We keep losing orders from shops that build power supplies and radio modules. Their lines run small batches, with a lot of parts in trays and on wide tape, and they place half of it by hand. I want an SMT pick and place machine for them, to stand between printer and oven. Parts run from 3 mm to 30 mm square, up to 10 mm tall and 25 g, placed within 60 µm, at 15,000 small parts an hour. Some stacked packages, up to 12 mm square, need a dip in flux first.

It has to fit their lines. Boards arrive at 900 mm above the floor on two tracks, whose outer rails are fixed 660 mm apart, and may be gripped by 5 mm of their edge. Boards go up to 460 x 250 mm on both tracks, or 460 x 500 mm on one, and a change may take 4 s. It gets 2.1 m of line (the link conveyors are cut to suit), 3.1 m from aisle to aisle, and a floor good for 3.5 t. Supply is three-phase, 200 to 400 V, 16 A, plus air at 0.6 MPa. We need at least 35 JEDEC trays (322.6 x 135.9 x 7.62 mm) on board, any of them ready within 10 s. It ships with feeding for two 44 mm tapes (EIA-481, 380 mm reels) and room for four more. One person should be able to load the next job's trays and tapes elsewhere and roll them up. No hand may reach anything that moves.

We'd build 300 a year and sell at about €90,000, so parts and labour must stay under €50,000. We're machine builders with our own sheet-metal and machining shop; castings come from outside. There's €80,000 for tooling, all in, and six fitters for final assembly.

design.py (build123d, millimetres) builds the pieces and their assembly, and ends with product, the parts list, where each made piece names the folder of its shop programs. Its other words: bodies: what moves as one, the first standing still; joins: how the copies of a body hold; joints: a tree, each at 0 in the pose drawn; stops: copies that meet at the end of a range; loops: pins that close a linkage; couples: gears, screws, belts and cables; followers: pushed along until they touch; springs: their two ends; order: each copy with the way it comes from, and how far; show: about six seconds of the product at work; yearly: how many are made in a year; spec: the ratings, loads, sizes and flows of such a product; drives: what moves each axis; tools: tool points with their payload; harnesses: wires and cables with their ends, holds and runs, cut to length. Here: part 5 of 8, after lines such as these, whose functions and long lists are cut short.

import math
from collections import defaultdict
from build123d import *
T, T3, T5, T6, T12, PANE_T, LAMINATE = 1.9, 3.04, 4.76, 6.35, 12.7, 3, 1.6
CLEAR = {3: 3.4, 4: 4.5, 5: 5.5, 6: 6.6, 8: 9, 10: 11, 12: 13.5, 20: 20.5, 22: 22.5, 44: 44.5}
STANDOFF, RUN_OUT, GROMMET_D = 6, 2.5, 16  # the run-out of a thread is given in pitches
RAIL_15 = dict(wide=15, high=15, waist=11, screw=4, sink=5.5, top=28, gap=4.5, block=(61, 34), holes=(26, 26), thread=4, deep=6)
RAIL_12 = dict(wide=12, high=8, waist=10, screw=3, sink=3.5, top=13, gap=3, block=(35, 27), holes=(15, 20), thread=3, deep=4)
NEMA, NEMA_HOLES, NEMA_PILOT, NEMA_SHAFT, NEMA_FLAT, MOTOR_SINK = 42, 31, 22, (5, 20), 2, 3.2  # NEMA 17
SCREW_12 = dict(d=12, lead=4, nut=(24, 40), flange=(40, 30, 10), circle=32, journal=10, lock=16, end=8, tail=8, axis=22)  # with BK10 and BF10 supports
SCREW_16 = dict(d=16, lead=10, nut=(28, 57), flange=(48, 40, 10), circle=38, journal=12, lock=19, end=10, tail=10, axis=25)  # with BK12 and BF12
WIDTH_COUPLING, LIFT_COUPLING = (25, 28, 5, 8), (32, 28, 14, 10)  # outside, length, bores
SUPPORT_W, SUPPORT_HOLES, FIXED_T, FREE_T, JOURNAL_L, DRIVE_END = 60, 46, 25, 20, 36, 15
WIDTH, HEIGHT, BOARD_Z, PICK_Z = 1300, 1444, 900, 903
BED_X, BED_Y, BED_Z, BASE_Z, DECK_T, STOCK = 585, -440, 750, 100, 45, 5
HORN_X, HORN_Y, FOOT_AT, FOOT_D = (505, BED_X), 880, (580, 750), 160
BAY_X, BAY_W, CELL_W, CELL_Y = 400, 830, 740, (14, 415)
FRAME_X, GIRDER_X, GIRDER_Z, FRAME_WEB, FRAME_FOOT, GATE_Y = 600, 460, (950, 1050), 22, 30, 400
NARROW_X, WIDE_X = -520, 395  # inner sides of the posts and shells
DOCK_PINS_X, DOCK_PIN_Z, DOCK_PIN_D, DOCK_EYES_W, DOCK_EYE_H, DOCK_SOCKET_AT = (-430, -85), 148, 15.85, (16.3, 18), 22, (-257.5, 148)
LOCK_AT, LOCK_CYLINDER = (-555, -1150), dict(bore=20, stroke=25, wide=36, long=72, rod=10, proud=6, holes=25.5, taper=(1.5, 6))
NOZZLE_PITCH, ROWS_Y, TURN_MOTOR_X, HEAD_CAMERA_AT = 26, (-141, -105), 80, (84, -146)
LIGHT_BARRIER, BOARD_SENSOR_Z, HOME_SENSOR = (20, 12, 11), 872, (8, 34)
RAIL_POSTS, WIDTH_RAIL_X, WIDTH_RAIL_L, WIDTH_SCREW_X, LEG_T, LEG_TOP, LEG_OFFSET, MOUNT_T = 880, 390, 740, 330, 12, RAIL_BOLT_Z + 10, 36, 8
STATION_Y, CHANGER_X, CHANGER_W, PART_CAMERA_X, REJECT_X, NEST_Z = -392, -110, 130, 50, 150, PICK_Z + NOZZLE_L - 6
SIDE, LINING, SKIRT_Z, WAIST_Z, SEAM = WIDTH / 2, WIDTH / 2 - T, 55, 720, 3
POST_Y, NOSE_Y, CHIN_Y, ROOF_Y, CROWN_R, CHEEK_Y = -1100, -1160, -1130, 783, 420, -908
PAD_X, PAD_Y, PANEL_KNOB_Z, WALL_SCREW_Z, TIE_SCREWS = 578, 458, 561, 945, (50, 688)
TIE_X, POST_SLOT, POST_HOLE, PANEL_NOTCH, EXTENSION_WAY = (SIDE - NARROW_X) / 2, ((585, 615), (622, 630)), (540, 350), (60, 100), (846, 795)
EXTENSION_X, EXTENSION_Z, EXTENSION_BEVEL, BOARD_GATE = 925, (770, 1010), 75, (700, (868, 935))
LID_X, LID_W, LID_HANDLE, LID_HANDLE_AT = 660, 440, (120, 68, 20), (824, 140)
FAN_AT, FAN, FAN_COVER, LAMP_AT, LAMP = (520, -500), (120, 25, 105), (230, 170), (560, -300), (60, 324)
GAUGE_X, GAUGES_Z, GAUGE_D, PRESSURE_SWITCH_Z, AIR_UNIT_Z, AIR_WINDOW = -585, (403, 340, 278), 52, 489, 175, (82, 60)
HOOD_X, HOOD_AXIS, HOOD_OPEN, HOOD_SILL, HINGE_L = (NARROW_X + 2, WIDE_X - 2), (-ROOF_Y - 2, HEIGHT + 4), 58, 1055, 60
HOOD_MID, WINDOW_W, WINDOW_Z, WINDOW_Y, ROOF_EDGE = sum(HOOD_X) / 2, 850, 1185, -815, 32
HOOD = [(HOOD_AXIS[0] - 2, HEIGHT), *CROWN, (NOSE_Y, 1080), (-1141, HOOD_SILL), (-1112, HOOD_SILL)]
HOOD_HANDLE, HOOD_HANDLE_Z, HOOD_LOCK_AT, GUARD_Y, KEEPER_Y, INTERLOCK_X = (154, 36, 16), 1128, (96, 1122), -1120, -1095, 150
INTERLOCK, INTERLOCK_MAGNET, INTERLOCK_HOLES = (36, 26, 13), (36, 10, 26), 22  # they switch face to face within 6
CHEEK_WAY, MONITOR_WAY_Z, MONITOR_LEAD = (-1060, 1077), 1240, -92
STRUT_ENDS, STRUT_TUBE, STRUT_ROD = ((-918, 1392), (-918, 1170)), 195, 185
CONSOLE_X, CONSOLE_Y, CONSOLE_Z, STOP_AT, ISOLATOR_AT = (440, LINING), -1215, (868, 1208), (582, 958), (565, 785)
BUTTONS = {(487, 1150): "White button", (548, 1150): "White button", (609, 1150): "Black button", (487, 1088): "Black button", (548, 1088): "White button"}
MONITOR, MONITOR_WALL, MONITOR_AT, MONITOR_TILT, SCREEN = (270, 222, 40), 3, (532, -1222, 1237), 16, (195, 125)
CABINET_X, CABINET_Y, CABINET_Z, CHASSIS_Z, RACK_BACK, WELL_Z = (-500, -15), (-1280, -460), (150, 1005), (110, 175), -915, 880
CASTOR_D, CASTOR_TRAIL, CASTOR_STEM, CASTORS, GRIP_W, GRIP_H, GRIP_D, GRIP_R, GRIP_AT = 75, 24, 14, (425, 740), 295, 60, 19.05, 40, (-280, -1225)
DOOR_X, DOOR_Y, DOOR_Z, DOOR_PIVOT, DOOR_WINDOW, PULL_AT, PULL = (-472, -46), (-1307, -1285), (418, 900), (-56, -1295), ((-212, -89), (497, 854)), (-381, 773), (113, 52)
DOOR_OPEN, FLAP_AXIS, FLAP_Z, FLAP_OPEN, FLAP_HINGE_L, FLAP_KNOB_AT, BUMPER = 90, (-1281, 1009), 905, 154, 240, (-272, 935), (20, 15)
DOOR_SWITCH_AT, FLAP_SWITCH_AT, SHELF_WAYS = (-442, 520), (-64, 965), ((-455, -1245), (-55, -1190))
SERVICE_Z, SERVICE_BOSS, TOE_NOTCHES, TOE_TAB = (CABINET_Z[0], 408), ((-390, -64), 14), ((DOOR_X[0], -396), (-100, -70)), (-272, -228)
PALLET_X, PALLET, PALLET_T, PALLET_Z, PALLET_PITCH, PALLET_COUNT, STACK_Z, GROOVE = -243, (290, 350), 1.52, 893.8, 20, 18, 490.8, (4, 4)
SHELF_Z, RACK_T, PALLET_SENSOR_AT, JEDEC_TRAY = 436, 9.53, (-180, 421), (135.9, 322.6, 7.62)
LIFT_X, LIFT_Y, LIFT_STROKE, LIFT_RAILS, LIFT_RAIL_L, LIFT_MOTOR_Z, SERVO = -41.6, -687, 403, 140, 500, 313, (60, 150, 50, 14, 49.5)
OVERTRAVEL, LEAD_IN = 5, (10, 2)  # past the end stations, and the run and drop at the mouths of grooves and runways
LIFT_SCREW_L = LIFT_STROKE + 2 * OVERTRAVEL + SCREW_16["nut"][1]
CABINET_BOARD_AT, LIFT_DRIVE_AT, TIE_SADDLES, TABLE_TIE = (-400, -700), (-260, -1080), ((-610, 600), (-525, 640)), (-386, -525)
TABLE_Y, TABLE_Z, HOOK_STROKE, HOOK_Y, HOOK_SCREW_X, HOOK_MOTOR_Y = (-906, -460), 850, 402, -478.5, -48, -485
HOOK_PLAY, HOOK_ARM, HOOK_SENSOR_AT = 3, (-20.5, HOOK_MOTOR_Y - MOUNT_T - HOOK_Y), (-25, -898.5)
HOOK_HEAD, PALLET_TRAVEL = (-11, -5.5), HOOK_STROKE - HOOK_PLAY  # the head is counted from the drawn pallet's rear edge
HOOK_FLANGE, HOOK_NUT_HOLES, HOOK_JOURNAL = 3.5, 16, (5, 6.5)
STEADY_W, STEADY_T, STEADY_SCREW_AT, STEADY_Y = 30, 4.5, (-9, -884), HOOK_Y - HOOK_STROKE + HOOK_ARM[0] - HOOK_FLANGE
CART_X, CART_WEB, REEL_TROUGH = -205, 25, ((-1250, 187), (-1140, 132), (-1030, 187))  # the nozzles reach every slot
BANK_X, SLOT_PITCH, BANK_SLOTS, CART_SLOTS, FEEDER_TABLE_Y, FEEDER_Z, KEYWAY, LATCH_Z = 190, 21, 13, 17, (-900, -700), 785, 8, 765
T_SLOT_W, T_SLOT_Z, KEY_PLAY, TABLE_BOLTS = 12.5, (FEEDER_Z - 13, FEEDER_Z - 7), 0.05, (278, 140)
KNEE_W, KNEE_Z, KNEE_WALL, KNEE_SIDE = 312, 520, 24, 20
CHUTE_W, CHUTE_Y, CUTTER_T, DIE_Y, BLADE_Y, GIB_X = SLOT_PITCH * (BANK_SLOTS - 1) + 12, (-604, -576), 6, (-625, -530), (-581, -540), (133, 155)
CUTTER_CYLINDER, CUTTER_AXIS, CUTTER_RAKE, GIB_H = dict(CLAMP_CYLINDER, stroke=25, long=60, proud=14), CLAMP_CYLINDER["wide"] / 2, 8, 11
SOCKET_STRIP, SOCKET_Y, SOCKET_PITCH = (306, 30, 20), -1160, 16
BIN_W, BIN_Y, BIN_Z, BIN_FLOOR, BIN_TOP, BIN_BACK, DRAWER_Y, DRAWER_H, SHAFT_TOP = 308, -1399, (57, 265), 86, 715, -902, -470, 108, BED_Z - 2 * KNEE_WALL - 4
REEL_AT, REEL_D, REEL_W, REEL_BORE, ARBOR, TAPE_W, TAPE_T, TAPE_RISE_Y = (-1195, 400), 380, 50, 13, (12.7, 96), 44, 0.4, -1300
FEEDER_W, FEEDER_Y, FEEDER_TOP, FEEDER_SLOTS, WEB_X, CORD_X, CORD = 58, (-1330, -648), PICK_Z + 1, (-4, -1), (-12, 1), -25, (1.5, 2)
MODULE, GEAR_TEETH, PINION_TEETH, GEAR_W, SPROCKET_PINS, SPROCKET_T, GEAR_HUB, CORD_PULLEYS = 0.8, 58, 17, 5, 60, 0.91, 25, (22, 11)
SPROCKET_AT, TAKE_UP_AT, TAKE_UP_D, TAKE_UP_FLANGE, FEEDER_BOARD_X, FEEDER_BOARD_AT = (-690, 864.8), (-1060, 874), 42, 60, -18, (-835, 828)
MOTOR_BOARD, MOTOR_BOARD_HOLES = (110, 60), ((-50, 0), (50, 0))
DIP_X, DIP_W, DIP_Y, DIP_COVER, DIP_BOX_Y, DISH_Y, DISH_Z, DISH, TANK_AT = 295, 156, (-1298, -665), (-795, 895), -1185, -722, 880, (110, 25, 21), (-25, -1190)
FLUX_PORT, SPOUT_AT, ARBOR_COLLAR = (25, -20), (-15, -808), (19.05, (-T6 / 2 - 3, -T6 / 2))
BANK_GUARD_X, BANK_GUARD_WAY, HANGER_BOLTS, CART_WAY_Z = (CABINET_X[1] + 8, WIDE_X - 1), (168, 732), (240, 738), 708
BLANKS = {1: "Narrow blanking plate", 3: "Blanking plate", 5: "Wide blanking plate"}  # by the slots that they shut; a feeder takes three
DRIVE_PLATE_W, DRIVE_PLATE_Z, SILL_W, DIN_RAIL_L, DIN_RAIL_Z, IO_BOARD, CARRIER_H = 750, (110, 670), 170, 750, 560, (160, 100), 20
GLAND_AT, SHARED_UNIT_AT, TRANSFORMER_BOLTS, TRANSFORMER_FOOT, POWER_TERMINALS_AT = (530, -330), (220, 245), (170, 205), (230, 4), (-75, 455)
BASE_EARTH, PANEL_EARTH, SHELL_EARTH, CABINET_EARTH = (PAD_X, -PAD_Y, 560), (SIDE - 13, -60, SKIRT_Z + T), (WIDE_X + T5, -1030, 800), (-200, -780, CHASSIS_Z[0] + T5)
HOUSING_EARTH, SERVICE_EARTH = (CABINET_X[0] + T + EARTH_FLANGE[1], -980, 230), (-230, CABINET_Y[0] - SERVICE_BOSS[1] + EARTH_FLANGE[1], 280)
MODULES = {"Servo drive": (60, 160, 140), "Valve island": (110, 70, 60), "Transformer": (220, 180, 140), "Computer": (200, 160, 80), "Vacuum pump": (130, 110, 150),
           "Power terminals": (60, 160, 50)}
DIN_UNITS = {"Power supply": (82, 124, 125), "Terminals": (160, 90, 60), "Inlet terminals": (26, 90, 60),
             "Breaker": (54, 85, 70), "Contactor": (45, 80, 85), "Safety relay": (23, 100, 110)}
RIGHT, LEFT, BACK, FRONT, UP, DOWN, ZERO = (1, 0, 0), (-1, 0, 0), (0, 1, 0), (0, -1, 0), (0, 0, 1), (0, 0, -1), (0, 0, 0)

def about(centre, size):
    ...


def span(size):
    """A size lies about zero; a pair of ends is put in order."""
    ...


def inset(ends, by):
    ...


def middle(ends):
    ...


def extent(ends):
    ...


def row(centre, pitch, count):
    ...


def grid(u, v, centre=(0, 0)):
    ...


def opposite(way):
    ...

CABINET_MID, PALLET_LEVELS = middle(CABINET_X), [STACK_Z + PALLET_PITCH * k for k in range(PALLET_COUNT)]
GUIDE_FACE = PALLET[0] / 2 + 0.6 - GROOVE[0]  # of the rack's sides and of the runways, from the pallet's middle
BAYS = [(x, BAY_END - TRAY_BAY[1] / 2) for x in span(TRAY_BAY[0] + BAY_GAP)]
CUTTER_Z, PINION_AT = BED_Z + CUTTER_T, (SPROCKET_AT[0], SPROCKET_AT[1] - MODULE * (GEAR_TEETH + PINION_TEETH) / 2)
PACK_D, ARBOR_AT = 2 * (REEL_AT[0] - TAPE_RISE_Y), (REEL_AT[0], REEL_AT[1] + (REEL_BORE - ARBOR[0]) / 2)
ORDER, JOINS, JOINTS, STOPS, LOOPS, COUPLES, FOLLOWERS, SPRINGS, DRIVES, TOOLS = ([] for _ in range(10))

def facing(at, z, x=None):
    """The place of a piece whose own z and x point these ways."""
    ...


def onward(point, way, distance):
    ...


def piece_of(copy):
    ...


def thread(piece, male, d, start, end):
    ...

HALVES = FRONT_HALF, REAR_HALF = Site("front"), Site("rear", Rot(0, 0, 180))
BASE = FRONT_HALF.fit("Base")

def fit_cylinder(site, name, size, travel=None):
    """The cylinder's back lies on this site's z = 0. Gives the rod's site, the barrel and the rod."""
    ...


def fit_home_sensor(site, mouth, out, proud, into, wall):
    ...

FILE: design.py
def fit_stations(half):
    camera = half.fit("Part camera", Pos(PART_CAMERA_X, STATION_Y, BED_Z))
    half.of(camera).bolt(5, [(x, 0, 6) for x in span(96)], DOWN, {camera: 6}, BASE)
    tray = half.fit("Reject bin", Pos(REJECT_X, STATION_Y, BED_Z))
    half.of(tray).bolt(5, [(0, 0, T)], DOWN, {tray: T}, BASE, button=True)
    site = half.at(Pos(CHANGER_X, STATION_Y, 0))
    changer = site.fit("Nozzle changer")
    site.bolt(5, [(x, -35, BED_Z + T3) for x in span(100)], DOWN, {changer: T3}, BASE, button=True)
    keeper = site.fit("Nozzle keeper", Pos(0, 0, NEST_Z))
    site.bolt(3, [(x, 0, NEST_Z + 4) for x in span(CHANGER_W - 14)], DOWN, {keeper: 4}, changer, button=True, through=T3)
    site.put([site.place("Wide nozzle", Pos(x, 0, NEST_Z + 6), rests=changer) for x in span(NOZZLE_PITCH)], BACK, 25)


def fit_air_panel(site, post):
    for z in GAUGES_Z:
        site.through_panel("Gauge", 44, "Gauge nut", (GAUGE_X, POST_Y, z), FRONT, post)
    site.snap_in("Pressure switch", 22, (GAUGE_X, POST_Y, PRESSURE_SWITCH_Z), FRONT, post)
    unit = site.fit("Air unit", facing((GAUGE_X, POST_Y + T, AIR_UNIT_Z), FRONT), BACK)
    site.of(unit).bolt(4, [(0, y, T) for y in span(76)], DOWN, {post: T}, unit, button=True)


def fit_console(site, cap):
    console = site.fit("Console", way=FRONT, weld=cap)
    for (x, z), piece in BUTTONS.items():
        site.snap_in(piece, 22, (x, CONSOLE_Y, z), FRONT, console)
    site.through_panel("Stop button", 22, "Ring nut", (STOP_AT[0], CONSOLE_Y, STOP_AT[1]), FRONT, console, travel=44)
    stand = site.fit("Monitor stand", way=FRONT)
    site.bolt(4, [(x, CONSOLE_Y + 11, CONSOLE_Z[1] + T3) for x in about(MONITOR_AT[0], 90)], DOWN, {stand: T3}, console, button=True, through=T)
    monitor, (_, high, deep) = site.at(Pos(*MONITOR_AT) * Rot(-MONITOR_TILT, 0, 0)), MONITOR
    panel = monitor.fit("Touch panel", facing((0, deep, high / 2), FRONT), FRONT)
    monitor.of(panel).bolt(4, [(x, 50, -T3) for x in span(100)], UP, {stand: T3}, panel, button=True)
    monitor.fit("Monitor housing", way=FRONT, travel=50, glue=panel)


def fit_corner(half, frame, inner, post, cap, wall):
    """A post, and the welded shell that stands on it. Gives the shell's wall and cheek."""
    side, bench = math.copysign(1, inner), half.bench()
    out, centre = (side, 0, 0), side * TIE_X
    post = half.fit(post, way=out, travel=150)
    half.bolt(6, [(side * 548, -HORN_Y - T, z) for z in (240, 640)], BACK, {post: T}, BASE, button=True)
    if piece_of(post) == "Air post":
        fit_air_panel(half, post)
    spacer, cap = half.stud("Wall post", 8, 12, (side * FRAME_X, -PAD_Y, WALL_SCREW_Z), opposite(out), frame), bench.fit(cap)
    tie = bench.fit("Post tie", Pos(centre, 0, 0), BACK, weld=cap)
    wall, cheek = bench.fit(wall, way=out, weld=cap), bench.fit("Cheek", Pos(inner + side * T5 / 2, 0, 0), opposite(out), weld=cap)
    if inner == WIDE_X:
        bench.fit("Plate grommet", facing((inner, *CHEEK_WAY), RIGHT), LEFT, snap=cheek)
        fit_console(bench, cap)
    else:
        bench.fit("Port cover", way=RIGHT, glue=wall)
    if piece_of(cap) == "Switch cap":
        bench.through_panel("Isolator", 22, "Isolator block", (ISOLATOR_AT[0], POST_Y, ISOLATOR_AT[1]), FRONT, cap)
        bench.earth_screw(SHELL_EARTH, LEFT, cheek, T5)
    half.bring(bench, f"shell of {piece_of(wall).lower()}", UP, 750)
    half.bolt(4, [(x, POST_Y, TIE_SCREWS[1]) for x in about(centre, TIE_SCREWS[0])], BACK, {post: T}, tie, button=True, through=T3)
    half.bolt(6, [(side * SIDE, -PAD_Y, WALL_SCREW_Z)], opposite(out), {wall: T}, spacer, button=True)
    return post, wall, cheek


def fit_interlock(site, place, seat):
    switch = site.at(place).fit("Interlock", travel=15)
    site.of(switch).bolt(4, [(x, 0, INTERLOCK[2]) for x in span(INTERLOCK_HOLES)], DOWN, {switch: INTERLOCK[2]}, seat, sink=4.5, through=T)


def fit_hood(half, guard, cheeks):
    """It is laid on the guard before the roof comes. Gives its site, hinge bar and ribs."""
    guard = half.fit(guard, travel=450)
    for x, way, cheek in zip((NARROW_X + T, WIDE_X - T), (LEFT, RIGHT), cheeks):
        half.bolt(4, [(x, GUARD_Y + 19, z) for z in (1019, 1041)], way, {guard: T}, cheek, button=True, through=T5)
        half.leave(onward(ZERO, way, -20), (0, 100, 0), (0, 0, 600))
    fit_interlock(half, facing((INTERLOCK_X, KEEPER_Y, HOOD_SILL + 22), FRONT), guard)
    hood = half.joint("hood", "hinge", (HOOD_MID, *HOOD_AXIS), LEFT, (0, HOOD_OPEN), after={f"{half.name} hood lock": 90})
    bench, spot = hood.bench(), (HOOD_LOCK_AT[0], NOSE_Y, HOOD_LOCK_AT[1])
    skin = bench.fit("Hood skin")
    bar = bench.fit("Hinge bar", weld=skin)
    ribs = [bench.fit("Hood rib", Pos(x, 0, 0), way, weld=skin) for x, way in zip(inset(HOOD_X, 2 + T5 / 2), (LEFT, RIGHT))]
    bench.fit("Hood pane", way=(0, 0.6, -0.8), glue=skin)
    bench.fit("Interlock magnet", Pos(INTERLOCK_X, HOOD[-1][0] - INTERLOCK_MAGNET[1] / 2, HOOD_SILL + T), glue=skin)
    handle = bench.fit("Hood handle", facing((HOOD_MID, NOSE_Y, HOOD_HANDLE_Z), FRONT), FRONT)
    bench.of(handle).bolt(5, [(x, 0, -T) for x in span(HOOD_HANDLE[0])], UP, {skin: T}, handle, button=True)
    lock = bench.through_panel("Hood lock", 22, "Ring nut", spot, FRONT, skin)
    key = bench.joint("hood lock", "hinge", spot, BACK)
    key.holds_by(lock, key.fit("Hood cam", facing(spot, FRONT), BACK, 60))
    hood.bring(bench, "hood", UP, 420)
    hood.stop(0, skin, guard)
    for name, *side in zip(("left", "right"), (NARROW_X, WIDE_X), (RIGHT, LEFT), cheeks, ribs):
        fit_gas_spring(half.at(Location(), name), hood, *side)
    return hood, bar, ribs


def fit_gas_spring(half, hood, x, way, cheek, rib):
    """x is the cheek's face, and way points into the machine."""
    plane = x + way[0] * 19.6
    top, foot = ((plane, *end) for end in STRUT_ENDS)
    along = tuple((Vector(top) - Vector(foot)).normalized())
    rod = half.joint("gas spring", "hinge", foot, RIGHT)
    tube = rod.joint("gas spring stroke", "slide", foot, along, (-7, 143))
    parts = half.put([rod.place("Gas spring rod", facing(foot, along)), tube.place("Gas spring tube", facing(top, opposite(along)))], way)
    through_dock = (-100 - x, 0, 0), (0, 60, 0), (0, 0, -700), (0, -660, 0)
    half.leave(*through_dock)
    for site, length, seat, end, sheet in ((half, 25, x, STRUT_ENDS[1], cheek), (hood, 16, x + way[0] * (4 + T5), STRUT_ENDS[0], rib)):
        site.shoulder_screw(length, (seat, *end), opposite(way), sheet, T5)
        site.leave(*through_dock)
    LOOPS.append({"between": [tube.body, hood.body], "at": half.point(top), "axis": half.way(RIGHT)})
    hood.holds_by(*parts)  # the two springs give 29 N m against the open hood's 19; the lock keeps it shut


def fit_side_panel(half, posts):
    spacer = half.stud("Panel post", 8, 12, (PAD_X, PAD_Y, PANEL_KNOB_Z), LEFT, BASE)
    half.hole(spacer, "tapped", 6, 15 - T, (LINING, PAD_Y, PANEL_KNOB_Z), LEFT)
    bench = half.bench()
    panel = bench.fit("Side panel")
    bench.earth_screw(PANEL_EARTH, DOWN, panel, T)
    half.bring(bench, "side panel", RIGHT, 40)
    earth_side_panel(half, panel)
    for y, post in zip(span(-2 * POST_Y - 56), posts):
        half.bolt(4, [(SIDE, y, z) for z in inset((SKIRT_Z, WAIST_Z), 45)], LEFT, {panel: T}, post, button=True, through=T)
    half.hole(panel, "clear", CLEAR[6], T, (SIDE, PAD_Y, PANEL_KNOB_Z), LEFT)
    half.fit("Panel knob", facing((SIDE, PAD_Y, PANEL_KNOB_Z), RIGHT), RIGHT)
    thread("Panel knob", True, 6, ZERO, (0, 0, -12))


def fit_extension(half, frame):
    bench = half.bench()
    tray = bench.fit("Extension tray")
    cheeks = [(bench.fit("Extension cheek", Pos(*onward(ZERO, way, GATE_Y - T / 2)), way, weld=tray), way) for way in (FRONT, BACK)]
    half.bring(bench, "extension", RIGHT, 400)
    for cheek, way in cheeks:
        half.bolt(6, [onward((FRAME_X - 25, 0, z), way, GATE_Y - T) for z in (800, 920)], way, {cheek: T}, frame, button=True)
        half.leave((-140, 0, 0), (0, 0, 700))
    bench, top = half.bench(), EXTENSION_Z[1]
    lid, handle = bench.fit("Extension lid"), bench.fit("Lid handle", facing((*LID_HANDLE_AT, top + T), UP, BACK))
    bench.of(handle).bolt(5, [(x, 0, -T) for x in span(LID_HANDLE[0])], UP, {lid: T}, handle, button=True)
    half.bring(bench, "extension lid", UP, 40)
    half.bolt(4, [(EXTENSION_X + T, 0, top - 15)], LEFT, {lid: T}, tray, button=True, through=T)


def fit_covers(frames):
    """All but the side panels; gives the two posts of each side."""
    for half, frame in zip(HALVES, frames):
        fit_extension(half, frame)
    narrow = [fit_corner(half, frame, NARROW_X, post, "Narrow cap", "Narrow wall") for half, frame, post in zip(HALVES, frames[::-1], ("Air post", "Narrow post"))]
    wide = [fit_corner(half, frame, WIDE_X, "Wide post", cap, "Wide wall") for half, frame, cap in zip(HALVES, frames, ("Switch cap", "Wide cap"))]
    hoods = [fit_hood(half, guard, (left[2], right[2])) for half, guard, left, right in zip(HALVES, ("Feeder guard", "Wide feeder guard"), narrow, wide)]
    bench = FRONT_HALF.bench()
    roof = bench.fit("Roof")
    bench.through_panel("Signal lamp", 22, "Ring nut", (*LAMP_AT, HEIGHT), UP, roof)
    FRONT_HALF.bring(bench, "roof", UP, 60)
    for half, (hood, bar, ribs), *corners in zip(HALVES, hoods, narrow, wide):
        for x in about(HOOD_MID, 640):
            half.at(Pos(x, *HOOD_AXIS)).hinge("Hood", HINGE_L, hood, {roof: T}, {bar: T})
        hood.stop(HOOD_OPEN, ribs[0], roof)
        for way, (_, wall, _) in zip((RIGHT, LEFT), corners):
            half.bolt(4, [(-way[0] * SIDE, y, HEIGHT - 20) for y in (-740, -40)], way, {wall: T}, roof, button=True, through=T)
        vent = half.at(Pos(*FAN_AT, HEIGHT))
        fan, cover = vent.fit("Fan"), vent.fit("Fan cover")
        vent.bolt(4, [(v, v, FAN[1] + T) for v in span(FAN[2])], DOWN, {cover: T, fan: FAN[1]}, roof, button=True, through=T)
    return [(near[0], far[0]) for near, far in zip(wide, narrow[::-1])]


def fit_chassis(half, name, dock):
    """Gives the site of a unit that rolls into the dock, a bench for it, and its chassis. The head camera measures the pick points after each docking."""
    unit = half.joint(name, "slide", (CABINET_MID, BED_Y, DOCK_PIN_Z), FRONT, (0, 900), after={dock[0]: -LOCK_CYLINDER["stroke"]}, comes_out=True)
    bench = unit.bench()
    chassis = bench.fit("Chassis")
    unit.holds_by(dock[2], bench.fit("Dock lug", Pos(*LOCK_AT, CHASSIS_Z[0] + 15), LEFT, weld=chassis))
    plug = bench.fit("Dock plug", facing((DOCK_SOCKET_AT[0], CABINET_Y[1] - T5, DOCK_SOCKET_AT[1]), FRONT), FRONT, 15)
    bench.of(plug).bolt(4, [(x, 0, 4) for x in span(94)], DOWN, {plug: 4}, chassis, through=T5)
    unit.stop(0, chassis, dock[1])
    return unit, bench, chassis


def roll_in(unit, bench, chassis, dock):
    for x, y in grid(*CASTORS, (CABINET_MID, middle(CABINET_Y))):
        castor = bench.at(facing((x, y, CHASSIS_Z[0]), DOWN))
        castor.fit("Castor", travel=CASTOR_STEM)
        castor.hole(chassis, "tapped", 10, T5, ZERO, DOWN)
    thread("Castor", True, 10, ZERO, (0, 0, -CASTOR_STEM))
    unit.bring(bench, "docked unit", FRONT, 900)
    unit.steps[-1]["aside"] = {dock[2]: (0, 0, -LOCK_CYLINDER["stroke"])}


def fit_socket_strip(site, place, seats, through, *way_out):
    strip = site.at(place).fit("Socket strip")
    site.leave(*way_out)
    for x, seat in zip(span(GRIP_W), seats):
        site.of(strip).bolt(4, [(x, 0, SOCKET_STRIP[2])], DOWN, {strip: SOCKET_STRIP[2]}, seat, sink=7, through=through)
        site.leave(*way_out)
    return strip


def fit_cart(half, dock):
    """Handle and sockets hang below the feeders' room. The duct stays on the deck, so that the cart passes under the guard."""
    cart, bench, chassis = fit_chassis(half, "cart", dock)
    sides, centre = about(CART_X, GRIP_W), middle((GRIP_AT[1], FEEDER_TABLE_Y[1] - 25))
    wall = bench.fit("Cart wall", weld=chassis)
    frames = [bench.fit("Cart frame", Pos(x, centre, 0) * Rot(0, 0, turn), weld=[chassis, wall]) for x, turn in zip(sides, (0, 180))]
    bench.fit("Cart wing", travel=70, weld=[chassis, frames[0]])
    bench.fit("Reel trough", Pos(CART_X, 0, 0), travel=80, weld=frames)
    bench.leave((0, -400, 0))
    table, handle = bench.fit("Cart table", Pos(CART_X, 0, 0)), bench.fit("Push handle", facing((CART_X, GRIP_AT[1], BED_Z - T3), DOWN), DOWN)
    for x, frame in zip(sides, frames):
        bench.bolt(8, [(x, y, BED_Z - T3) for y in inset(FEEDER_TABLE_Y, 25)], UP, {frame: T3}, table, reach=13)
        bench.bolt(8, [(x, GRIP_AT[1], BED_Z)], DOWN, {frame: T3}, handle, reach=13)
    tap_slots(bench, table, CART_SLOTS)
    fit_blanks(bench, table, CART_SLOTS, [3, 3, 5, 3, 3])
    wire_cart(bench, fit_socket_strip(bench, facing((CART_X, SOCKET_Y, BED_Z - T3), DOWN, LEFT), frames[::-1], T3, (0, 0, -80), (0, -250, 0)), frames[0])
    roll_in(cart, bench, chassis, dock)

def fit_lift(site, plate):
    """Gives the table's site and copy."""
    axis, limits = site.at(facing((LIFT_X - SCREW_16["axis"], LIFT_Y, 0), UP, BACK)), (-LIFT_STROKE - OVERTRAVEL, OVERTRAVEL)
    lift, rotor = site.joint("tray lift", "slide", (LIFT_X, LIFT_Y, TABLE_Z), UP, limits), axis.joint("lift screw", "hinge", (0, 0, TABLE_Z), UP)
    brackets, level = [], TABLE_Z - 75
    for y in about(LIFT_Y, LIFT_RAILS):
        site.at(facing((LIFT_X, y, level - LIFT_STROKE / 2 + 10), LEFT, UP)).rail("Lift rail", RAIL_15, LIFT_RAIL_L, plate, T12, 240)
        carriage = lift.fit("Lift carriage", facing((LIFT_X, y, level), LEFT, UP), UP, 140)
        brackets.append(lift.fit("Lift bracket", facing((LIFT_X - RAIL_15["top"], y, TABLE_Z - T6), DOWN, BACK), LEFT))
        lift.onto_carriage(carriage, RAIL_15, {brackets[-1]: LEG_T})
    start = TABLE_Z + SCREW_16["flange"][2] + OVERTRAVEL - LIFT_SCREW_L
    screw, nut, *supports = axis.at(Pos(0, 0, start)).ball_screw("Lift", SCREW_16, LIFT_SCREW_L, rotor, lift, facing((0, 0, TABLE_Z - start), DOWN), plate, T12)
    for at, support in zip(limits, supports):
        lift.stop(at, nut, support)
    bench = axis.at(Pos(0, 0, LIFT_MOTOR_Z)).bench()
    mount = bench.fit("Lift motor mount")
    motor = bench.put([bench.place("Lift motor"), bench.on(rotor).place("Lift motor shaft")], DOWN)
    bench.bolt(4, [(x, y, -7) for x, y in grid(SERVO[4], SERVO[4])], UP, {motor[0]: 7}, mount, through=10)
    rotor.coupling("Lift coupling", LIFT_COUPLING, Pos(0, 0, start - JOURNAL_L - DRIVE_END - LIFT_COUPLING[1] / 2), [screw, motor[1]])
    axis.bring(bench, "lift motor", DOWN, 25)
    axis.of(mount).bolt(5, [(x, 32, 5) for x in span(82)], FRONT, {mount: 32 + SCREW_16["axis"]}, plate, through=T12)
    lift.drive(motor, 700, 2100, 500, brake=True)
    table = lift.fit("Lift table", way=LEFT, travel=45)
    lift.of(nut).bolt(5, [(x, 0, T6) for x in span(SCREW_16["circle"])], DOWN, {table: T6}, nut, through=10)
    for bracket in brackets:
        lift.of(bracket).bolt(6, [(0, y, -T6) for y in (-60, -208)], UP, {table: T6}, bracket, button=True)
    lift.at(Pos(*TABLE_TIE, TABLE_Z - T6) * Rot(0, 0, 90)).stud("Tie saddle", 4, T, ZERO, UP, table, T6)
    return lift, table


def fit_hook(lift, table):
    """The site's x is the pallet's middle. The sensor finds the place at which the hook is parked in the middle of the T slots."""
    for turn in (0, 180):
        runway = lift.fit("Runway", Pos(0, TABLE_Y[0] + 185, TABLE_Z) * Rot(0, 0, turn) * Pos(GUIDE_FACE, 0, 0))
        lift.of(runway).bolt(4, [(RACK_T / 2, y, -T6) for y in span(320)], UP, {table: T6}, runway)
    lift.at(facing((0, middle(TABLE_Y), TABLE_Z), UP, BACK)).rail("Hook rail", RAIL_12, extent(TABLE_Y), table, T6, 175)
    steady = lift.fit("Screw steady", Pos(HOOK_SCREW_X, 0, TABLE_Z))
    lift.of(steady).bolt(4, [(*STEADY_SCREW_AT, STEADY_T)], DOWN, {steady: STEADY_T}, table, button=True, through=T6)
    fit_home_sensor(lift, (*HOOK_SENSOR_AT, TABLE_Z), UP, RAIL_12["top"] - 1, table, T6)
    slide, level = lift.at(Pos(0, HOOK_Y, 0)).joint("hook", "slide", (0, 0, TABLE_Z), BACK, (-HOOK_STROKE, 0)), TABLE_Z + SCREW_12["axis"]
    carriage = slide.fit("Hook carriage", facing((0, 0, TABLE_Z), UP, BACK), BACK)
    body, hook = slide.fit("Hook slide"), slide.fit("Hook", Pos(0, 0, PALLET_Z - 0.8))
    slide.onto_carriage(carriage, RAIL_12, {hook: T3, body: PALLET_Z - 0.8 - TABLE_Z - RAIL_12["top"]})
    nut = slide.fit("Hook nut", facing((HOOK_SCREW_X, HOOK_ARM[0], level), BACK), FRONT)
    slide.of(nut).bolt(3, [(x, 0, -HOOK_FLANGE) for x in span(HOOK_NUT_HOLES)], UP, {nut: HOOK_FLANGE}, body, through=extent(HOOK_ARM))
    bench = lift.at(facing((HOOK_SCREW_X, HOOK_MOTOR_Y, level), FRONT)).bench()
    mount, rotor = bench.fit("Motor mount"), bench.joint("hook screw", "hinge", ZERO, UP)
    motor = bench.stepper("Hook motor", rotor, Location(), mount, MOUNT_T, MOTOR_SINK, 420)
    lift.bring(bench, "hook motor", BACK, 420)
    lift.of(mount).bolt(4, [(x, SCREW_12["axis"], MOUNT_T / 2) for x in span(50)], FRONT, {mount: 2 * SCREW_12["axis"]}, table, through=T6)
    rotor.follow(slide, motor[1], nut, ratio=360 / 8, unit=True)
    slide.drive(motor, 45, 65, 160)
    slide.stop(0, body, mount)
    slide.stop(-HOOK_STROKE, nut, steady)
    drawer = lift.at(Pos(0, RACK_BACK + PALLET_TRAVEL, PALLET_Z)).joint("pallet", "slide", ZERO, BACK, (-PALLET_TRAVEL, 0), comes_out=True)  # off the runways, into the rack
    pallet = drawer.fit("Pallet")
    drawer.follow(slide, pallet, hook, ratio=PALLET_TRAVEL / HOOK_STROKE)
    drawer.put([drawer.place("JEDEC tray", Pos(*at, PALLET_T), rests=pallet) for at in BAYS])


def fit_door(site, housing, pivots):
    front, (x, z) = CABINET_Y[0], DOOR_SWITCH_AT
    catch = site.stud("Door catch", 4, 6, (DOOR_X[0] + 25, front, 680), BACK, housing, through=T)
    fit_interlock(site, facing((x, front, z), FRONT), housing)
    way_in = (x, front, z - 40)
    site.hole(housing, "clear", GROMMET_D, T, way_in, BACK)
    site.fit("Sheet grommet", facing(way_in, BACK), FRONT, snap=housing)
    door = site.joint("door", "hinge", (*DOOR_PIVOT, DOOR_Z[0]), UP, (0, DOOR_OPEN))
    bench = door.bench()
    leaf = bench.fit("Door")
    stay = bench.fit("Door stay", Pos(*DOOR_PIVOT, DOOR_Z[0] + T), BACK, weld=leaf)
    bench.fit("Door pane", way=BACK, glue=leaf)
    bench.fit("Door pull", facing((PULL_AT[0], DOOR_Y[0], PULL_AT[1]), FRONT), FRONT, snap=leaf)
    bench.fit("Interlock magnet", Pos(x, DOOR_Y[0] + T + INTERLOCK_MAGNET[1] / 2, z - INTERLOCK_MAGNET[2] / 2), BACK, glue=leaf)
    door.bring(bench, "door", LEFT, 10)
    door.leave((0, -120, 0))
    door.steps[-1]["turn"] = {"at": (*DOOR_PIVOT, DOOR_Z[0]), "axis": UP, "angle": DOOR_OPEN}  # the stay is hooked in with the door open
    for pivot in pivots:
        site.of(pivot).stud("Pivot screw", 6, T5, (0, 0, -T5), UP, pivot, T5, 15)
    door.stop(0, leaf, catch)
    door.stop(DOOR_OPEN, stay, housing)
    door.holds_by(catch, leaf)


def fit_refill_flap(site, housing, top):
    (x, z), face = FLAP_SWITCH_AT, DOOR_Y[0] - 2
    site.hole(housing, "clear", 13, T, (x, CABINET_Y[0], z), BACK)
    fit_interlock(site, facing((x, CABINET_Y[0], z), FRONT, UP), housing)
    flap = site.joint("refill flap", "hinge", (middle(DOOR_X), *FLAP_AXIS), LEFT, (0, FLAP_OPEN))
    pane = flap.fit("Refill flap", way=FRONT)
    strip = flap.fit("Nut strip", Pos(middle(DOOR_X), FLAP_AXIS[0] - 13, CABINET_Z[1] - PANE_T), LEFT, 380)
    flap.holds_by(*site.at(Pos(middle(DOOR_X), *FLAP_AXIS)).hinge("Flap", FLAP_HINGE_L, flap, {top: T3}, {pane: PANE_T, strip: T5}))
    knob = flap.fit("Flap knob", facing((FLAP_KNOB_AT[0], face, FLAP_KNOB_AT[1]), FRONT), FRONT)
    flap.of(knob).bolt(4, [(0, 0, -PANE_T)], UP, {pane: PANE_T}, knob, button=True)
    magnet = flap.fit("Interlock magnet", facing((x - INTERLOCK_MAGNET[2] / 2, face + PANE_T + INTERLOCK_MAGNET[1] / 2, z), RIGHT, UP), RIGHT)
    flap.bolt(4, [(x, face, level) for level in about(z, INTERLOCK_HOLES)], BACK, {pane: PANE_T}, magnet, button=True)
    flap.stop(0, pane, top)
    flap.stop(FLAP_OPEN, pane, site.fit("Bumper", Pos(DOOR_X[1] - 30, FLAP_AXIS[0] + 23.5, CABINET_Z[1]), glue=top))


def fit_cabinet(half, dock):
    cabinet, bench, chassis = fit_chassis(half, "cabinet", dock)
    front, floor, shell = CABINET_Y[0], bench.at(Pos(0, 0, CHASSIS_Z[0] + T5)), bench.bench()
    floor.at(Pos(*CABINET_BOARD_AT, 0)).raised_board("Motor board", MOTOR_BOARD_HOLES, chassis, T5)
    fit_module(floor.at(Pos(*LIFT_DRIVE_AT, 0)), "Servo drive", chassis, T5)
    bench.earth_screw(CABINET_EARTH, DOWN, chassis, T5)
    housing = shell.fit("Cabinet housing")
    wall = shell.fit("Cabinet side", way=RIGHT, weld=housing)
    shelf, top = shell.fit("Shelf", travel=600, weld=housing), shell.fit("Cabinet top", weld=housing)
    pivots = [shell.fit("Door pivot", facing((*DOOR_PIVOT, z), way, across), FRONT, weld=housing) for z, way, across in zip(inset(DOOR_Z, -0.2), (UP, DOWN), (RIGHT, LEFT))]
    shell.fit("Earth stud", facing(HOUSING_EARTH, RIGHT), RIGHT, weld=housing)
    for y, z in TIE_SADDLES:
        shell.stud("Tie saddle", 4, T, (CABINET_X[0] + T, y, z), LEFT, housing, T)
    shell.stud("Pallet catch", 4, 4, (PALLET_X, front + T, PALLET_Z + 6), FRONT, housing, T)  # keeps a pallet at the refill station
    sensor = shell.fit("Pallet sensor", facing((PALLET_SENSOR_AT[0], RACK_BACK, PALLET_SENSOR_AT[1]), BACK), BACK)  # looks up the gap between rack and lift
    shell.of(sensor).bolt(3, [(0, 0, LIGHT_BARRIER[2])], DOWN, {sensor: LIGHT_BARRIER[2]}, shelf, sink=3, through=T)
    bench.bring(shell, "cabinet shell", UP, 200)
    for x, way, rear in zip(CABINET_X, (RIGHT, LEFT), (housing, wall)):
        for y, sheet in zip(inset(CABINET_Y, 50), (housing, rear)):
            bench.bolt(6, [(x, y, CABINET_Z[0] + 13)], way, {sheet: T}, chassis, button=True, through=T5)
    handle = bench.fit("Push handle", Pos(*GRIP_AT, CABINET_Z[1]))
    bench.of(handle).bolt(8, [(x, 0, -T3) for x in span(GRIP_W)], UP, {top: T3}, handle, reach=15)
    bench.leave((0, 0, -100), (0, 800, 0))
    sides = []
    for side in (1, -1):
        sides.append(bench.fit("Rack side", facing((PALLET_X + side * GUIDE_FACE, middle((front + T, RACK_BACK)), 0), UP, (side, 0, 0)), BACK, 380))
        bench.of(sides[-1]).bolt(4, [(RACK_T / 2, y, SHELF_Z - T) for y in span(300)], UP, {shelf: T}, sides[-1])
        bench.leave((0, 0, -30), (0, 800, 0))
        bench.bolt(4, [(PALLET_X + side * (GUIDE_FACE + RACK_T / 2), front, PALLET_Z - 8)], BACK, {housing: T}, sides[-1], button=True)
    stored = bench.put([bench.place("Pallet", Pos(PALLET_X, RACK_BACK, z)) for z in PALLET_LEVELS[:-1]], FRONT, 380)
    bench.fit("Pallet stop", Pos(-130, front, 0), FRONT, magnet=[housing, *stored])
    unit = bench.bench()
    plate = unit.fit("Lift plate", Pos(LIFT_X, LIFT_Y, 0))
    lift, table = fit_lift(unit, plate)
    fit_hook(lift.at(Pos(PALLET_X, 0, 0)), table)
    bench.bring(unit, "tray lift", UP, WELL_Z)
    bench.bolt(6, [(LIFT_X + T12 / 2, y, CHASSIS_Z[0]) for y in about(LIFT_Y, 200)], UP, {chassis: T5}, plate)
    for y in about(LIFT_Y, 200):
        spacer = bench.fit("Plate spacer", facing((LIFT_X + T12, y, WELL_Z - 15), RIGHT))
        bench.bolt(6, [(CABINET_X[1], y, WELL_Z - 15)], LEFT, {wall: T, spacer: CABINET_X[1] - T - LIFT_X - T12}, plate, button=True, through=T12)
    fit_door(bench, housing, pivots)
    fit_refill_flap(bench, housing, top)
    wire_cabinet(bench)
    cover = bench.bench()
    panel = cover.fit("Service panel")
    cover.fit("Earth stud", facing(SERVICE_EARTH, BACK), BACK, weld=panel)
    bench.bring(cover, "service panel", FRONT, 40)
    bench.bolt(4, [(x, front - T, middle(SERVICE_Z)) for x in inset(DOOR_X, 8)], BACK, {panel: T}, housing, button=True, through=T)
    roll_in(cabinet, bench, chassis, dock)


def tap_slots(site, table, slots):
    for x in row(0, SLOT_PITCH, slots):
        site.of(table).hole(table, "tapped", 6, 16, (x, FEEDER_TABLE_Y[0], LATCH_Z), BACK)


def fit_blanks(site, table, slots, counts):
    """From the table's left end on, a plate for each count of slots; a count below zero leaves them to a feeder."""
    site, empty = site.of(table), row(0, SLOT_PITCH, slots)
    for count in counts:
        shut, empty = empty[:abs(count)], empty[abs(count):]
        if count < 0:
            continue
        plate, mouth = site.fit(BLANKS[count], Pos(sum(shut) / count, 0, 0), FRONT), (shut[count // 2], FEEDER_TABLE_Y[0] - T5, LATCH_Z)
        site.hole(plate, "clear", CLEAR[6], T5, mouth, BACK)
        site.fit("Cap screw M6x16", facing(mouth, FRONT), FRONT, 17)


def fit_cutter(bank, knee):
    """It chops the empty tape, which falls through the knee and between the bin's sides into the drawer."""
    size = CUTTER_CYLINDER
    back = BLADE_Y[1] + size["proud"] + size["long"]
    ram, barrel, rod = fit_cylinder(bank.at(facing((0, back, BED_Z + CUTTER_AXIS), FRONT)), "Cutter", size)
    bank.bolt(5, [(x, back - 7, BED_Z + size["wide"]) for x in span(26)], DOWN, {barrel: size["wide"]}, knee, reach=15)
    die, blade = bank.fit("Cutter die", way=FRONT), bank.on(ram).fit("Cutter blade")
    bank.on(ram).bolt(8, [(0, BLADE_Y[1] - 10, BED_Z + CUTTER_AXIS)], BACK, {blade: 10}, rod, reach=12)
    gibs, bench = [bank.fit("Cutter gib", Pos(0, middle(DIE_Y), CUTTER_Z) * Rot(0, 0, turn)) for turn in (180, 0)], bank.bench()
    duct = bench.fit("Tape duct")
    bench.fit("Cutter guard", way=FRONT, travel=90, weld=duct)
    for y, cover in zip(about(middle(DIE_Y), 70), ({}, {duct: T})):
        if cover:
            bank.bring(bench, "tape duct", UP, 40)
        for x, gib in zip(span(2 * GIB_X[1] - 18), gibs):
            stack = {**cover, gib: GIB_H, die: CUTTER_T}
            bank.bolt(5, [(x, y, BED_Z + sum(stack.values()))], DOWN, stack, knee)


def fit_bin(bank, knee, guard):
    """It hangs by its middle, and its tail is held down on the base. Gives the arbor between the places of two reels, and the strip of sockets."""
    bench, centre = bank.bench(), SLOT_PITCH * middle(FEEDER_SLOTS)
    floor = bench.fit("Bin floor")
    sides = [bench.fit(piece, way=way, weld=floor) for piece, way in (("Bin left side", LEFT), ("Bin right side", RIGHT))]
    bench.fit("Comb", way=FRONT, weld=sides)
    back = bench.fit("Bin back", travel=550, weld=sides)
    guard = bench.fit(guard, way=BACK, travel=480, weld=sides)
    divider = bench.fit("Reel divider", Pos(centre, 0, 0), FRONT, weld=back)
    arbor = bench.fit("Reel arbor", facing((centre, *ARBOR_AT), RIGHT), LEFT, weld=divider)
    strip = fit_socket_strip(bench, Pos(0, SOCKET_Y, BIN_TOP), [back] * 2, T, (0, -300, 0))
    bank.bring(bench, "bin", FRONT, 500)
    for x, side in zip(span(BIN_W - 36), sides):
        bank.bolt(8, [(x, BED_Y - T, 150)], BACK, {side: T}, BASE)
    bank.bolt(8, [(x, FEEDER_TABLE_Y[0] - T, HANGER_BOLTS[1]) for x in span(HANGER_BOLTS[0])], BACK, {guard: T}, knee)
    drawer = bank.joint("waste drawer", "slide", (0, BIN_Y, BIN_FLOOR), FRONT, (0, DRAWER_Y - BIN_Y), comes_out=True)
    drawer.stop(0, drawer.fit("Waste drawer", way=FRONT, travel=DRAWER_Y - BIN_Y + 10), floor)
    return arbor, strip


def fit_bank(half, guard, blanks):
    """Gives the bank's site, its table, its arbor and its strip of sockets."""
    bank = half.at(Pos(BANK_X, 0, 0))
    knee = bank.fit("Knee", way=FRONT)
    bank.bolt(12, [(x, BED_Y - KNEE_WALL - 8, z) for x, z in grid(180, 110, (0, KNEE_Z + 85))], BACK, {knee: KNEE_WALL + 8}, BASE, sink=8, reach=16)
    bank.leave((0, -450, 0))
    fit_cutter(bank, knee)
    table = bank.fit("Feeder table")
    bank.bolt(6, [(x, y, FEEDER_Z) for x, y in grid(*TABLE_BOLTS, (0, middle(FEEDER_TABLE_Y)))], DOWN, {table: FEEDER_Z - BED_Z}, knee, sink=7)
    tap_slots(bank, table, BANK_SLOTS)
    arbor, strip = fit_bin(bank, knee, guard)
    fit_blanks(bank, table, BANK_SLOTS, blanks)
    return bank, table, arbor, strip


def fit_feeder(site, strip, arbor, side):
    bench, gear_at = site.bench(), facing((WEB_X[0], *SPROCKET_AT), LEFT, DOWN)
    body, rotor = bench.fit("Feeder body"), bench.joint("motor", "hinge", (0, *PINION_AT), RIGHT)
    motor = bench.stepper("Flat stepper", rotor, facing((WEB_X[1], *PINION_AT), LEFT, DOWN), body, extent(WEB_X), 5)
    pinion = rotor.fit("Feeder pinion", facing((WEB_X[0] - 0.3, *PINION_AT), LEFT, DOWN), LEFT, glue=motor[1])
    rotor.drive(motor, 0.12, 0.17, 2400)
    wheel = bench.joint("sprocket", "hinge", (0, *SPROCKET_AT), RIGHT)
    gear = wheel.fit("Feeder gear", gear_at, LEFT)
    wheel.fit("Sprocket", gear_at * Pos(0, 0, WEB_X[0] + TAPE_W / 2 - 1.75 - SPROCKET_T / 2), LEFT, solder=gear)
    wheel.follow(rotor, gear, pinion, ratio=-PINION_TEETH / GEAR_TEETH)
    bench.shoulder_screw(10, (WEB_X[0], *SPROCKET_AT), RIGHT, body, extent(WEB_X))
    seat = (TAPE_W / 2 + 0.2, *TAKE_UP_AT)
    winder = bench.joint("take up", "hinge", seat, RIGHT)
    drum = winder.fit("Cover tape reel", facing(seat, LEFT), LEFT, 60)
    bench.shoulder_screw(50, seat, RIGHT, body, FEEDER_W / 2 - seat[0])
    winder.follow(wheel, drum, gear, belt=bench.wrap("Take up belt", facing((CORD_X + CORD[1] / 2, *SPROCKET_AT), LEFT, (0, *onward(TAKE_UP_AT, SPROCKET_AT, -1)))))
    bench.at(facing((FEEDER_BOARD_X, *FEEDER_BOARD_AT), RIGHT)).board("Motor board", MOTOR_BOARD_HOLES, [body] * 2)
    tail = (18, -868, 850), (18, -932, 830), (18, -940, 784), (20, -1000, 735)
    wire_unit(bench, "body", motor[0], (16, PINION_AT[0] - NEMA / 2, PINION_AT[1]), [(14, -798, 836)], strip, tail)
    site.bring(bench, "body", FRONT, 260)
    site.hole(body, "clear", CLEAR[6], 12, (0, FEEDER_TABLE_Y[0] - 12, LATCH_Z), BACK)
    site.fit("Feeder screw", facing((0, FEEDER_TABLE_Y[0] - 12, LATCH_Z), FRONT), FRONT, 330)
    thread("Feeder screw", True, 6, (0, 0, -2), (0, 0, -22))
    reel = site.place("Reel", facing((0, *REEL_AT), RIGHT), rests=arbor)
    site.steps.append({"put": [reel], "path": [site.way(move) for move in ((side * 42, 0, 0), (0, -60, 45), (0, -340, 120))]})
    site.of(arbor).stud("Reel knob", 6, 12, (0, 0, side * ARBOR[1] / 2), (0, 0, -side), arbor, travel=24)
    site.wrap("Tape", how="threaded", linked=reel)
    window, cover = site.fit("Tape window", Pos(0, 0, FEEDER_TOP)), bench.fit("Feeder cover", way=LEFT)
    site.of(window).bolt(3, [(x, -790, 1.21) for x in span(FEEDER_W - 7)], DOWN, {window: 1.21}, body, button=True)
    bench.bolt(4, [(-FEEDER_W / 2 - T, y, 800) for y in (-1220, -750)], RIGHT, {cover: T}, body, button=True)


def fit_dip_unit(site, table, strip):
    """A turning dish of flux, into which the heads dip stacked packages."""
    bench, deck, flank = site.bench(), FEEDER_Z + T12, DIP_W / 2 + T
    base = bench.fit("Dip base")
    bench.at(facing((0, DIP_Y[0] + 45, FEEDER_Z), DOWN)).raised_board("Motor board", MOTOR_BOARD_HOLES, base)
    stand = bench.fit("Dip motor stand")
    bench.bolt(5, [(47, y, deck + T3) for y in about(DISH_Y - 21, 70)], DOWN, {stand: T3}, base, button=True, through=T12)
    rotor = bench.joint("flux dish", "hinge", (0, DISH_Y, DISH_Z), UP)
    motor = bench.stepper("Flat stepper", rotor, Pos(0, DISH_Y, DISH_Z - 2 - T3), stand, T3)
    rotor.drive(motor, 0.12, 0.17, 360)
    dish = rotor.fit("Flux dish", Pos(0, DISH_Y, DISH_Z))
    rotor.of(dish).hole(dish, "tapped", 4, 8.5, (10, 0, 9), LEFT)
    rotor.of(dish).fit("Cap screw M4x12", facing((NEMA_FLAT + 12, 0, 9), RIGHT), RIGHT, 12)  # set screw on the shaft's flat
    scraper = bench.fit("Scraper", Pos(28 + T3, DISH_Y, DISH_Z))
    bench.of(scraper).bolt(4, [(T, -60, z) for z in (-42, -20)], LEFT, {scraper: T}, stand, button=True, through=T3)
    way = (28, -1255, 748), (8, -1210, 755), (5, -1195, deck + 8), (0, -800, deck + 6), (0, -775, 855)
    tail = (-20, -1270, 742), (-5, -1230, 742), (10, -1200, 778), (10, -1160, 779), (8, -1080, 765), (7, -1075, 728)
    wire_unit(bench, "dip unit", motor[0], (0, DISH_Y - NEMA / 2, 860), way, strip, tail)
    wire_dosing_valve(bench)
    box = bench.fit("Dip driver box", way=DOWN, travel=60)
    for way in (LEFT, RIGHT):
        bench.bolt(4, [(-way[0] * flank, DIP_Y[0] + 55, deck - T12 / 2)], way, {box: T}, base, button=True)
    site.bring(bench, "dip unit", FRONT, 250)
    site.bolt(6, [(BANK_X - DIP_X + SLOT_PITCH * k, -850, deck) for k in (2.5, 5.5)], DOWN, {base: T12}, table)
    lid = site.bench()
    cover = lid.fit("Dip cover")
    tank = lid.through_panel("Flux tank", 22, "Ring nut", (*TANK_AT, DIP_COVER[1]), UP, cover)
    pipe_flux(lid, cover, tank, lid.stud("Flux spout", 6, 8, (*SPOUT_AT, DIP_COVER[1]), DOWN, cover, T))
    site.bring(lid, "dip cover", UP, 30)
    for way in (LEFT, RIGHT):
        site.bolt(4, [(-way[0] * flank, -1000, deck - T12 / 2)], way, {cover: T}, base, button=True)


def fit_module(site, piece, seat, through):
    module = site.fit(piece)
    site.bolt(5, [(0, y, 3) for y in span(MODULES[piece][1] + 17)], DOWN, {module: 3}, seat, through=through)
    return module


def fit_bay(half, inlet, switchgear, module):
    """Each bay serves its own half's gantry and lane; the units that both share are named."""
    plate = half.fit("Drive plate", way=RIGHT, travel=250)
    face = half.at(facing((BAY_X + T3, 0, 0), RIGHT))
    face.bolt(8, [(u, z, 0) for u in span(DRIVE_PLATE_W - 40) for z in inset(DRIVE_PLATE_Z, 35)], DOWN, {plate: T3}, BASE)
    row_site, u = face.at(Pos(0, DIN_RAIL_Z, 0)).bench(), -DIN_RAIL_L / 2 + (18 if inlet else 52)
    rail = row_site.fit("DIN rail")
    for piece in (*inlet, "Board carrier", "Terminals", "Power supply", *switchgear):
        wide = DIN_UNITS.get(piece, IO_BOARD)[0]
        unit = row_site.fit(piece, Pos(u + wide / 2, 0, 0), RIGHT, DIN_RAIL_L / 2 - u + 5, clamp=rail)
        if piece == "Board carrier":
            row_site.of(unit).fit("IO board", Pos(0, 0, CARRIER_H), RIGHT, wide + 5, clamp=unit)
        u += wide + 8
    face.bring(row_site, "switchgear", UP, 250)
    face.bolt(5, [(u, DIN_RAIL_Z, 1) for u in span(DIN_RAIL_L - 20)], DOWN, {rail: 1}, plate, button=True, through=T3)
    for piece, at in (("Servo drive", (-250, 300)), ("Servo drive", (-170, 300)), ("Computer", (0, 300)), ("Valve island", (200, 420))):
        fit_module(face.at(Pos(*at, 0)), piece, plate, T3)
    fit_module(face.at(Pos(*POWER_TERMINALS_AT, 0) * Rot(0, 0, -90)), "Power terminals", plate, T3)
    seat = face.at(Pos(*SHARED_UNIT_AT, 0))
    if module == "Transformer":  # its 27 kg are bolted through the plate to the casting
        foot = TRANSFORMER_FOOT[1]
        seat.bolt(8, [(*at, foot) for at in grid(*TRANSFORMER_BOLTS)], DOWN, {seat.fit(module): foot, plate: T3}, BASE)
    else:
        fit_module(seat, module, plate, T3)
    return plate


# ================================================================ Wiring and hoses

HARNESSES, CORE_COLOURS = [], ("brown", "blue", "black", "grey", "white", "pink", "violet", "red", "orange", "yellow", "green")
MOTOR_POWER, ENCODER, DOCK_POWER, MAINS_AMPS = "U V W PE", "+5V GND CLOCK CLOCK_ DATA DATA_", "T3 T1 PE", 14.4  # T: behind the contactors
SUPPLIES, CAN, DRIVE_STOP, PAIRS = "+24V GND +24VL", "CANH CANL", "QUICK_STOP STO_A STO_B", "screened twisted pair"
BUS, CHANNELS = f"{SUPPLIES} {CAN}", {name: f"CAN{k}H>CANH CAN{k}L>CANL" for k, name in enumerate(("head", "dock", "bank"), 2)}
DOCK_PINS = dict(bus=range(4, 9), drive=(5, 6, 7, 8, 13, 14, 15), safety=range(9, 16))
BAY_FACE, CORRIDOR_X, HOSE = BAY_X + T3, 620, ("PU hose 4x2.5", 4)
MAIN_HOSE, Y_BUNDLE, X_BUNDLE = ("PU hose 8x5", 8), 9.8, 8.8


class Node:
    """An end or a hold of a harness."""

    def __init__(self, kind, spot, **entry):
        self.kind, self.spot, self.entry = kind, spot, entry
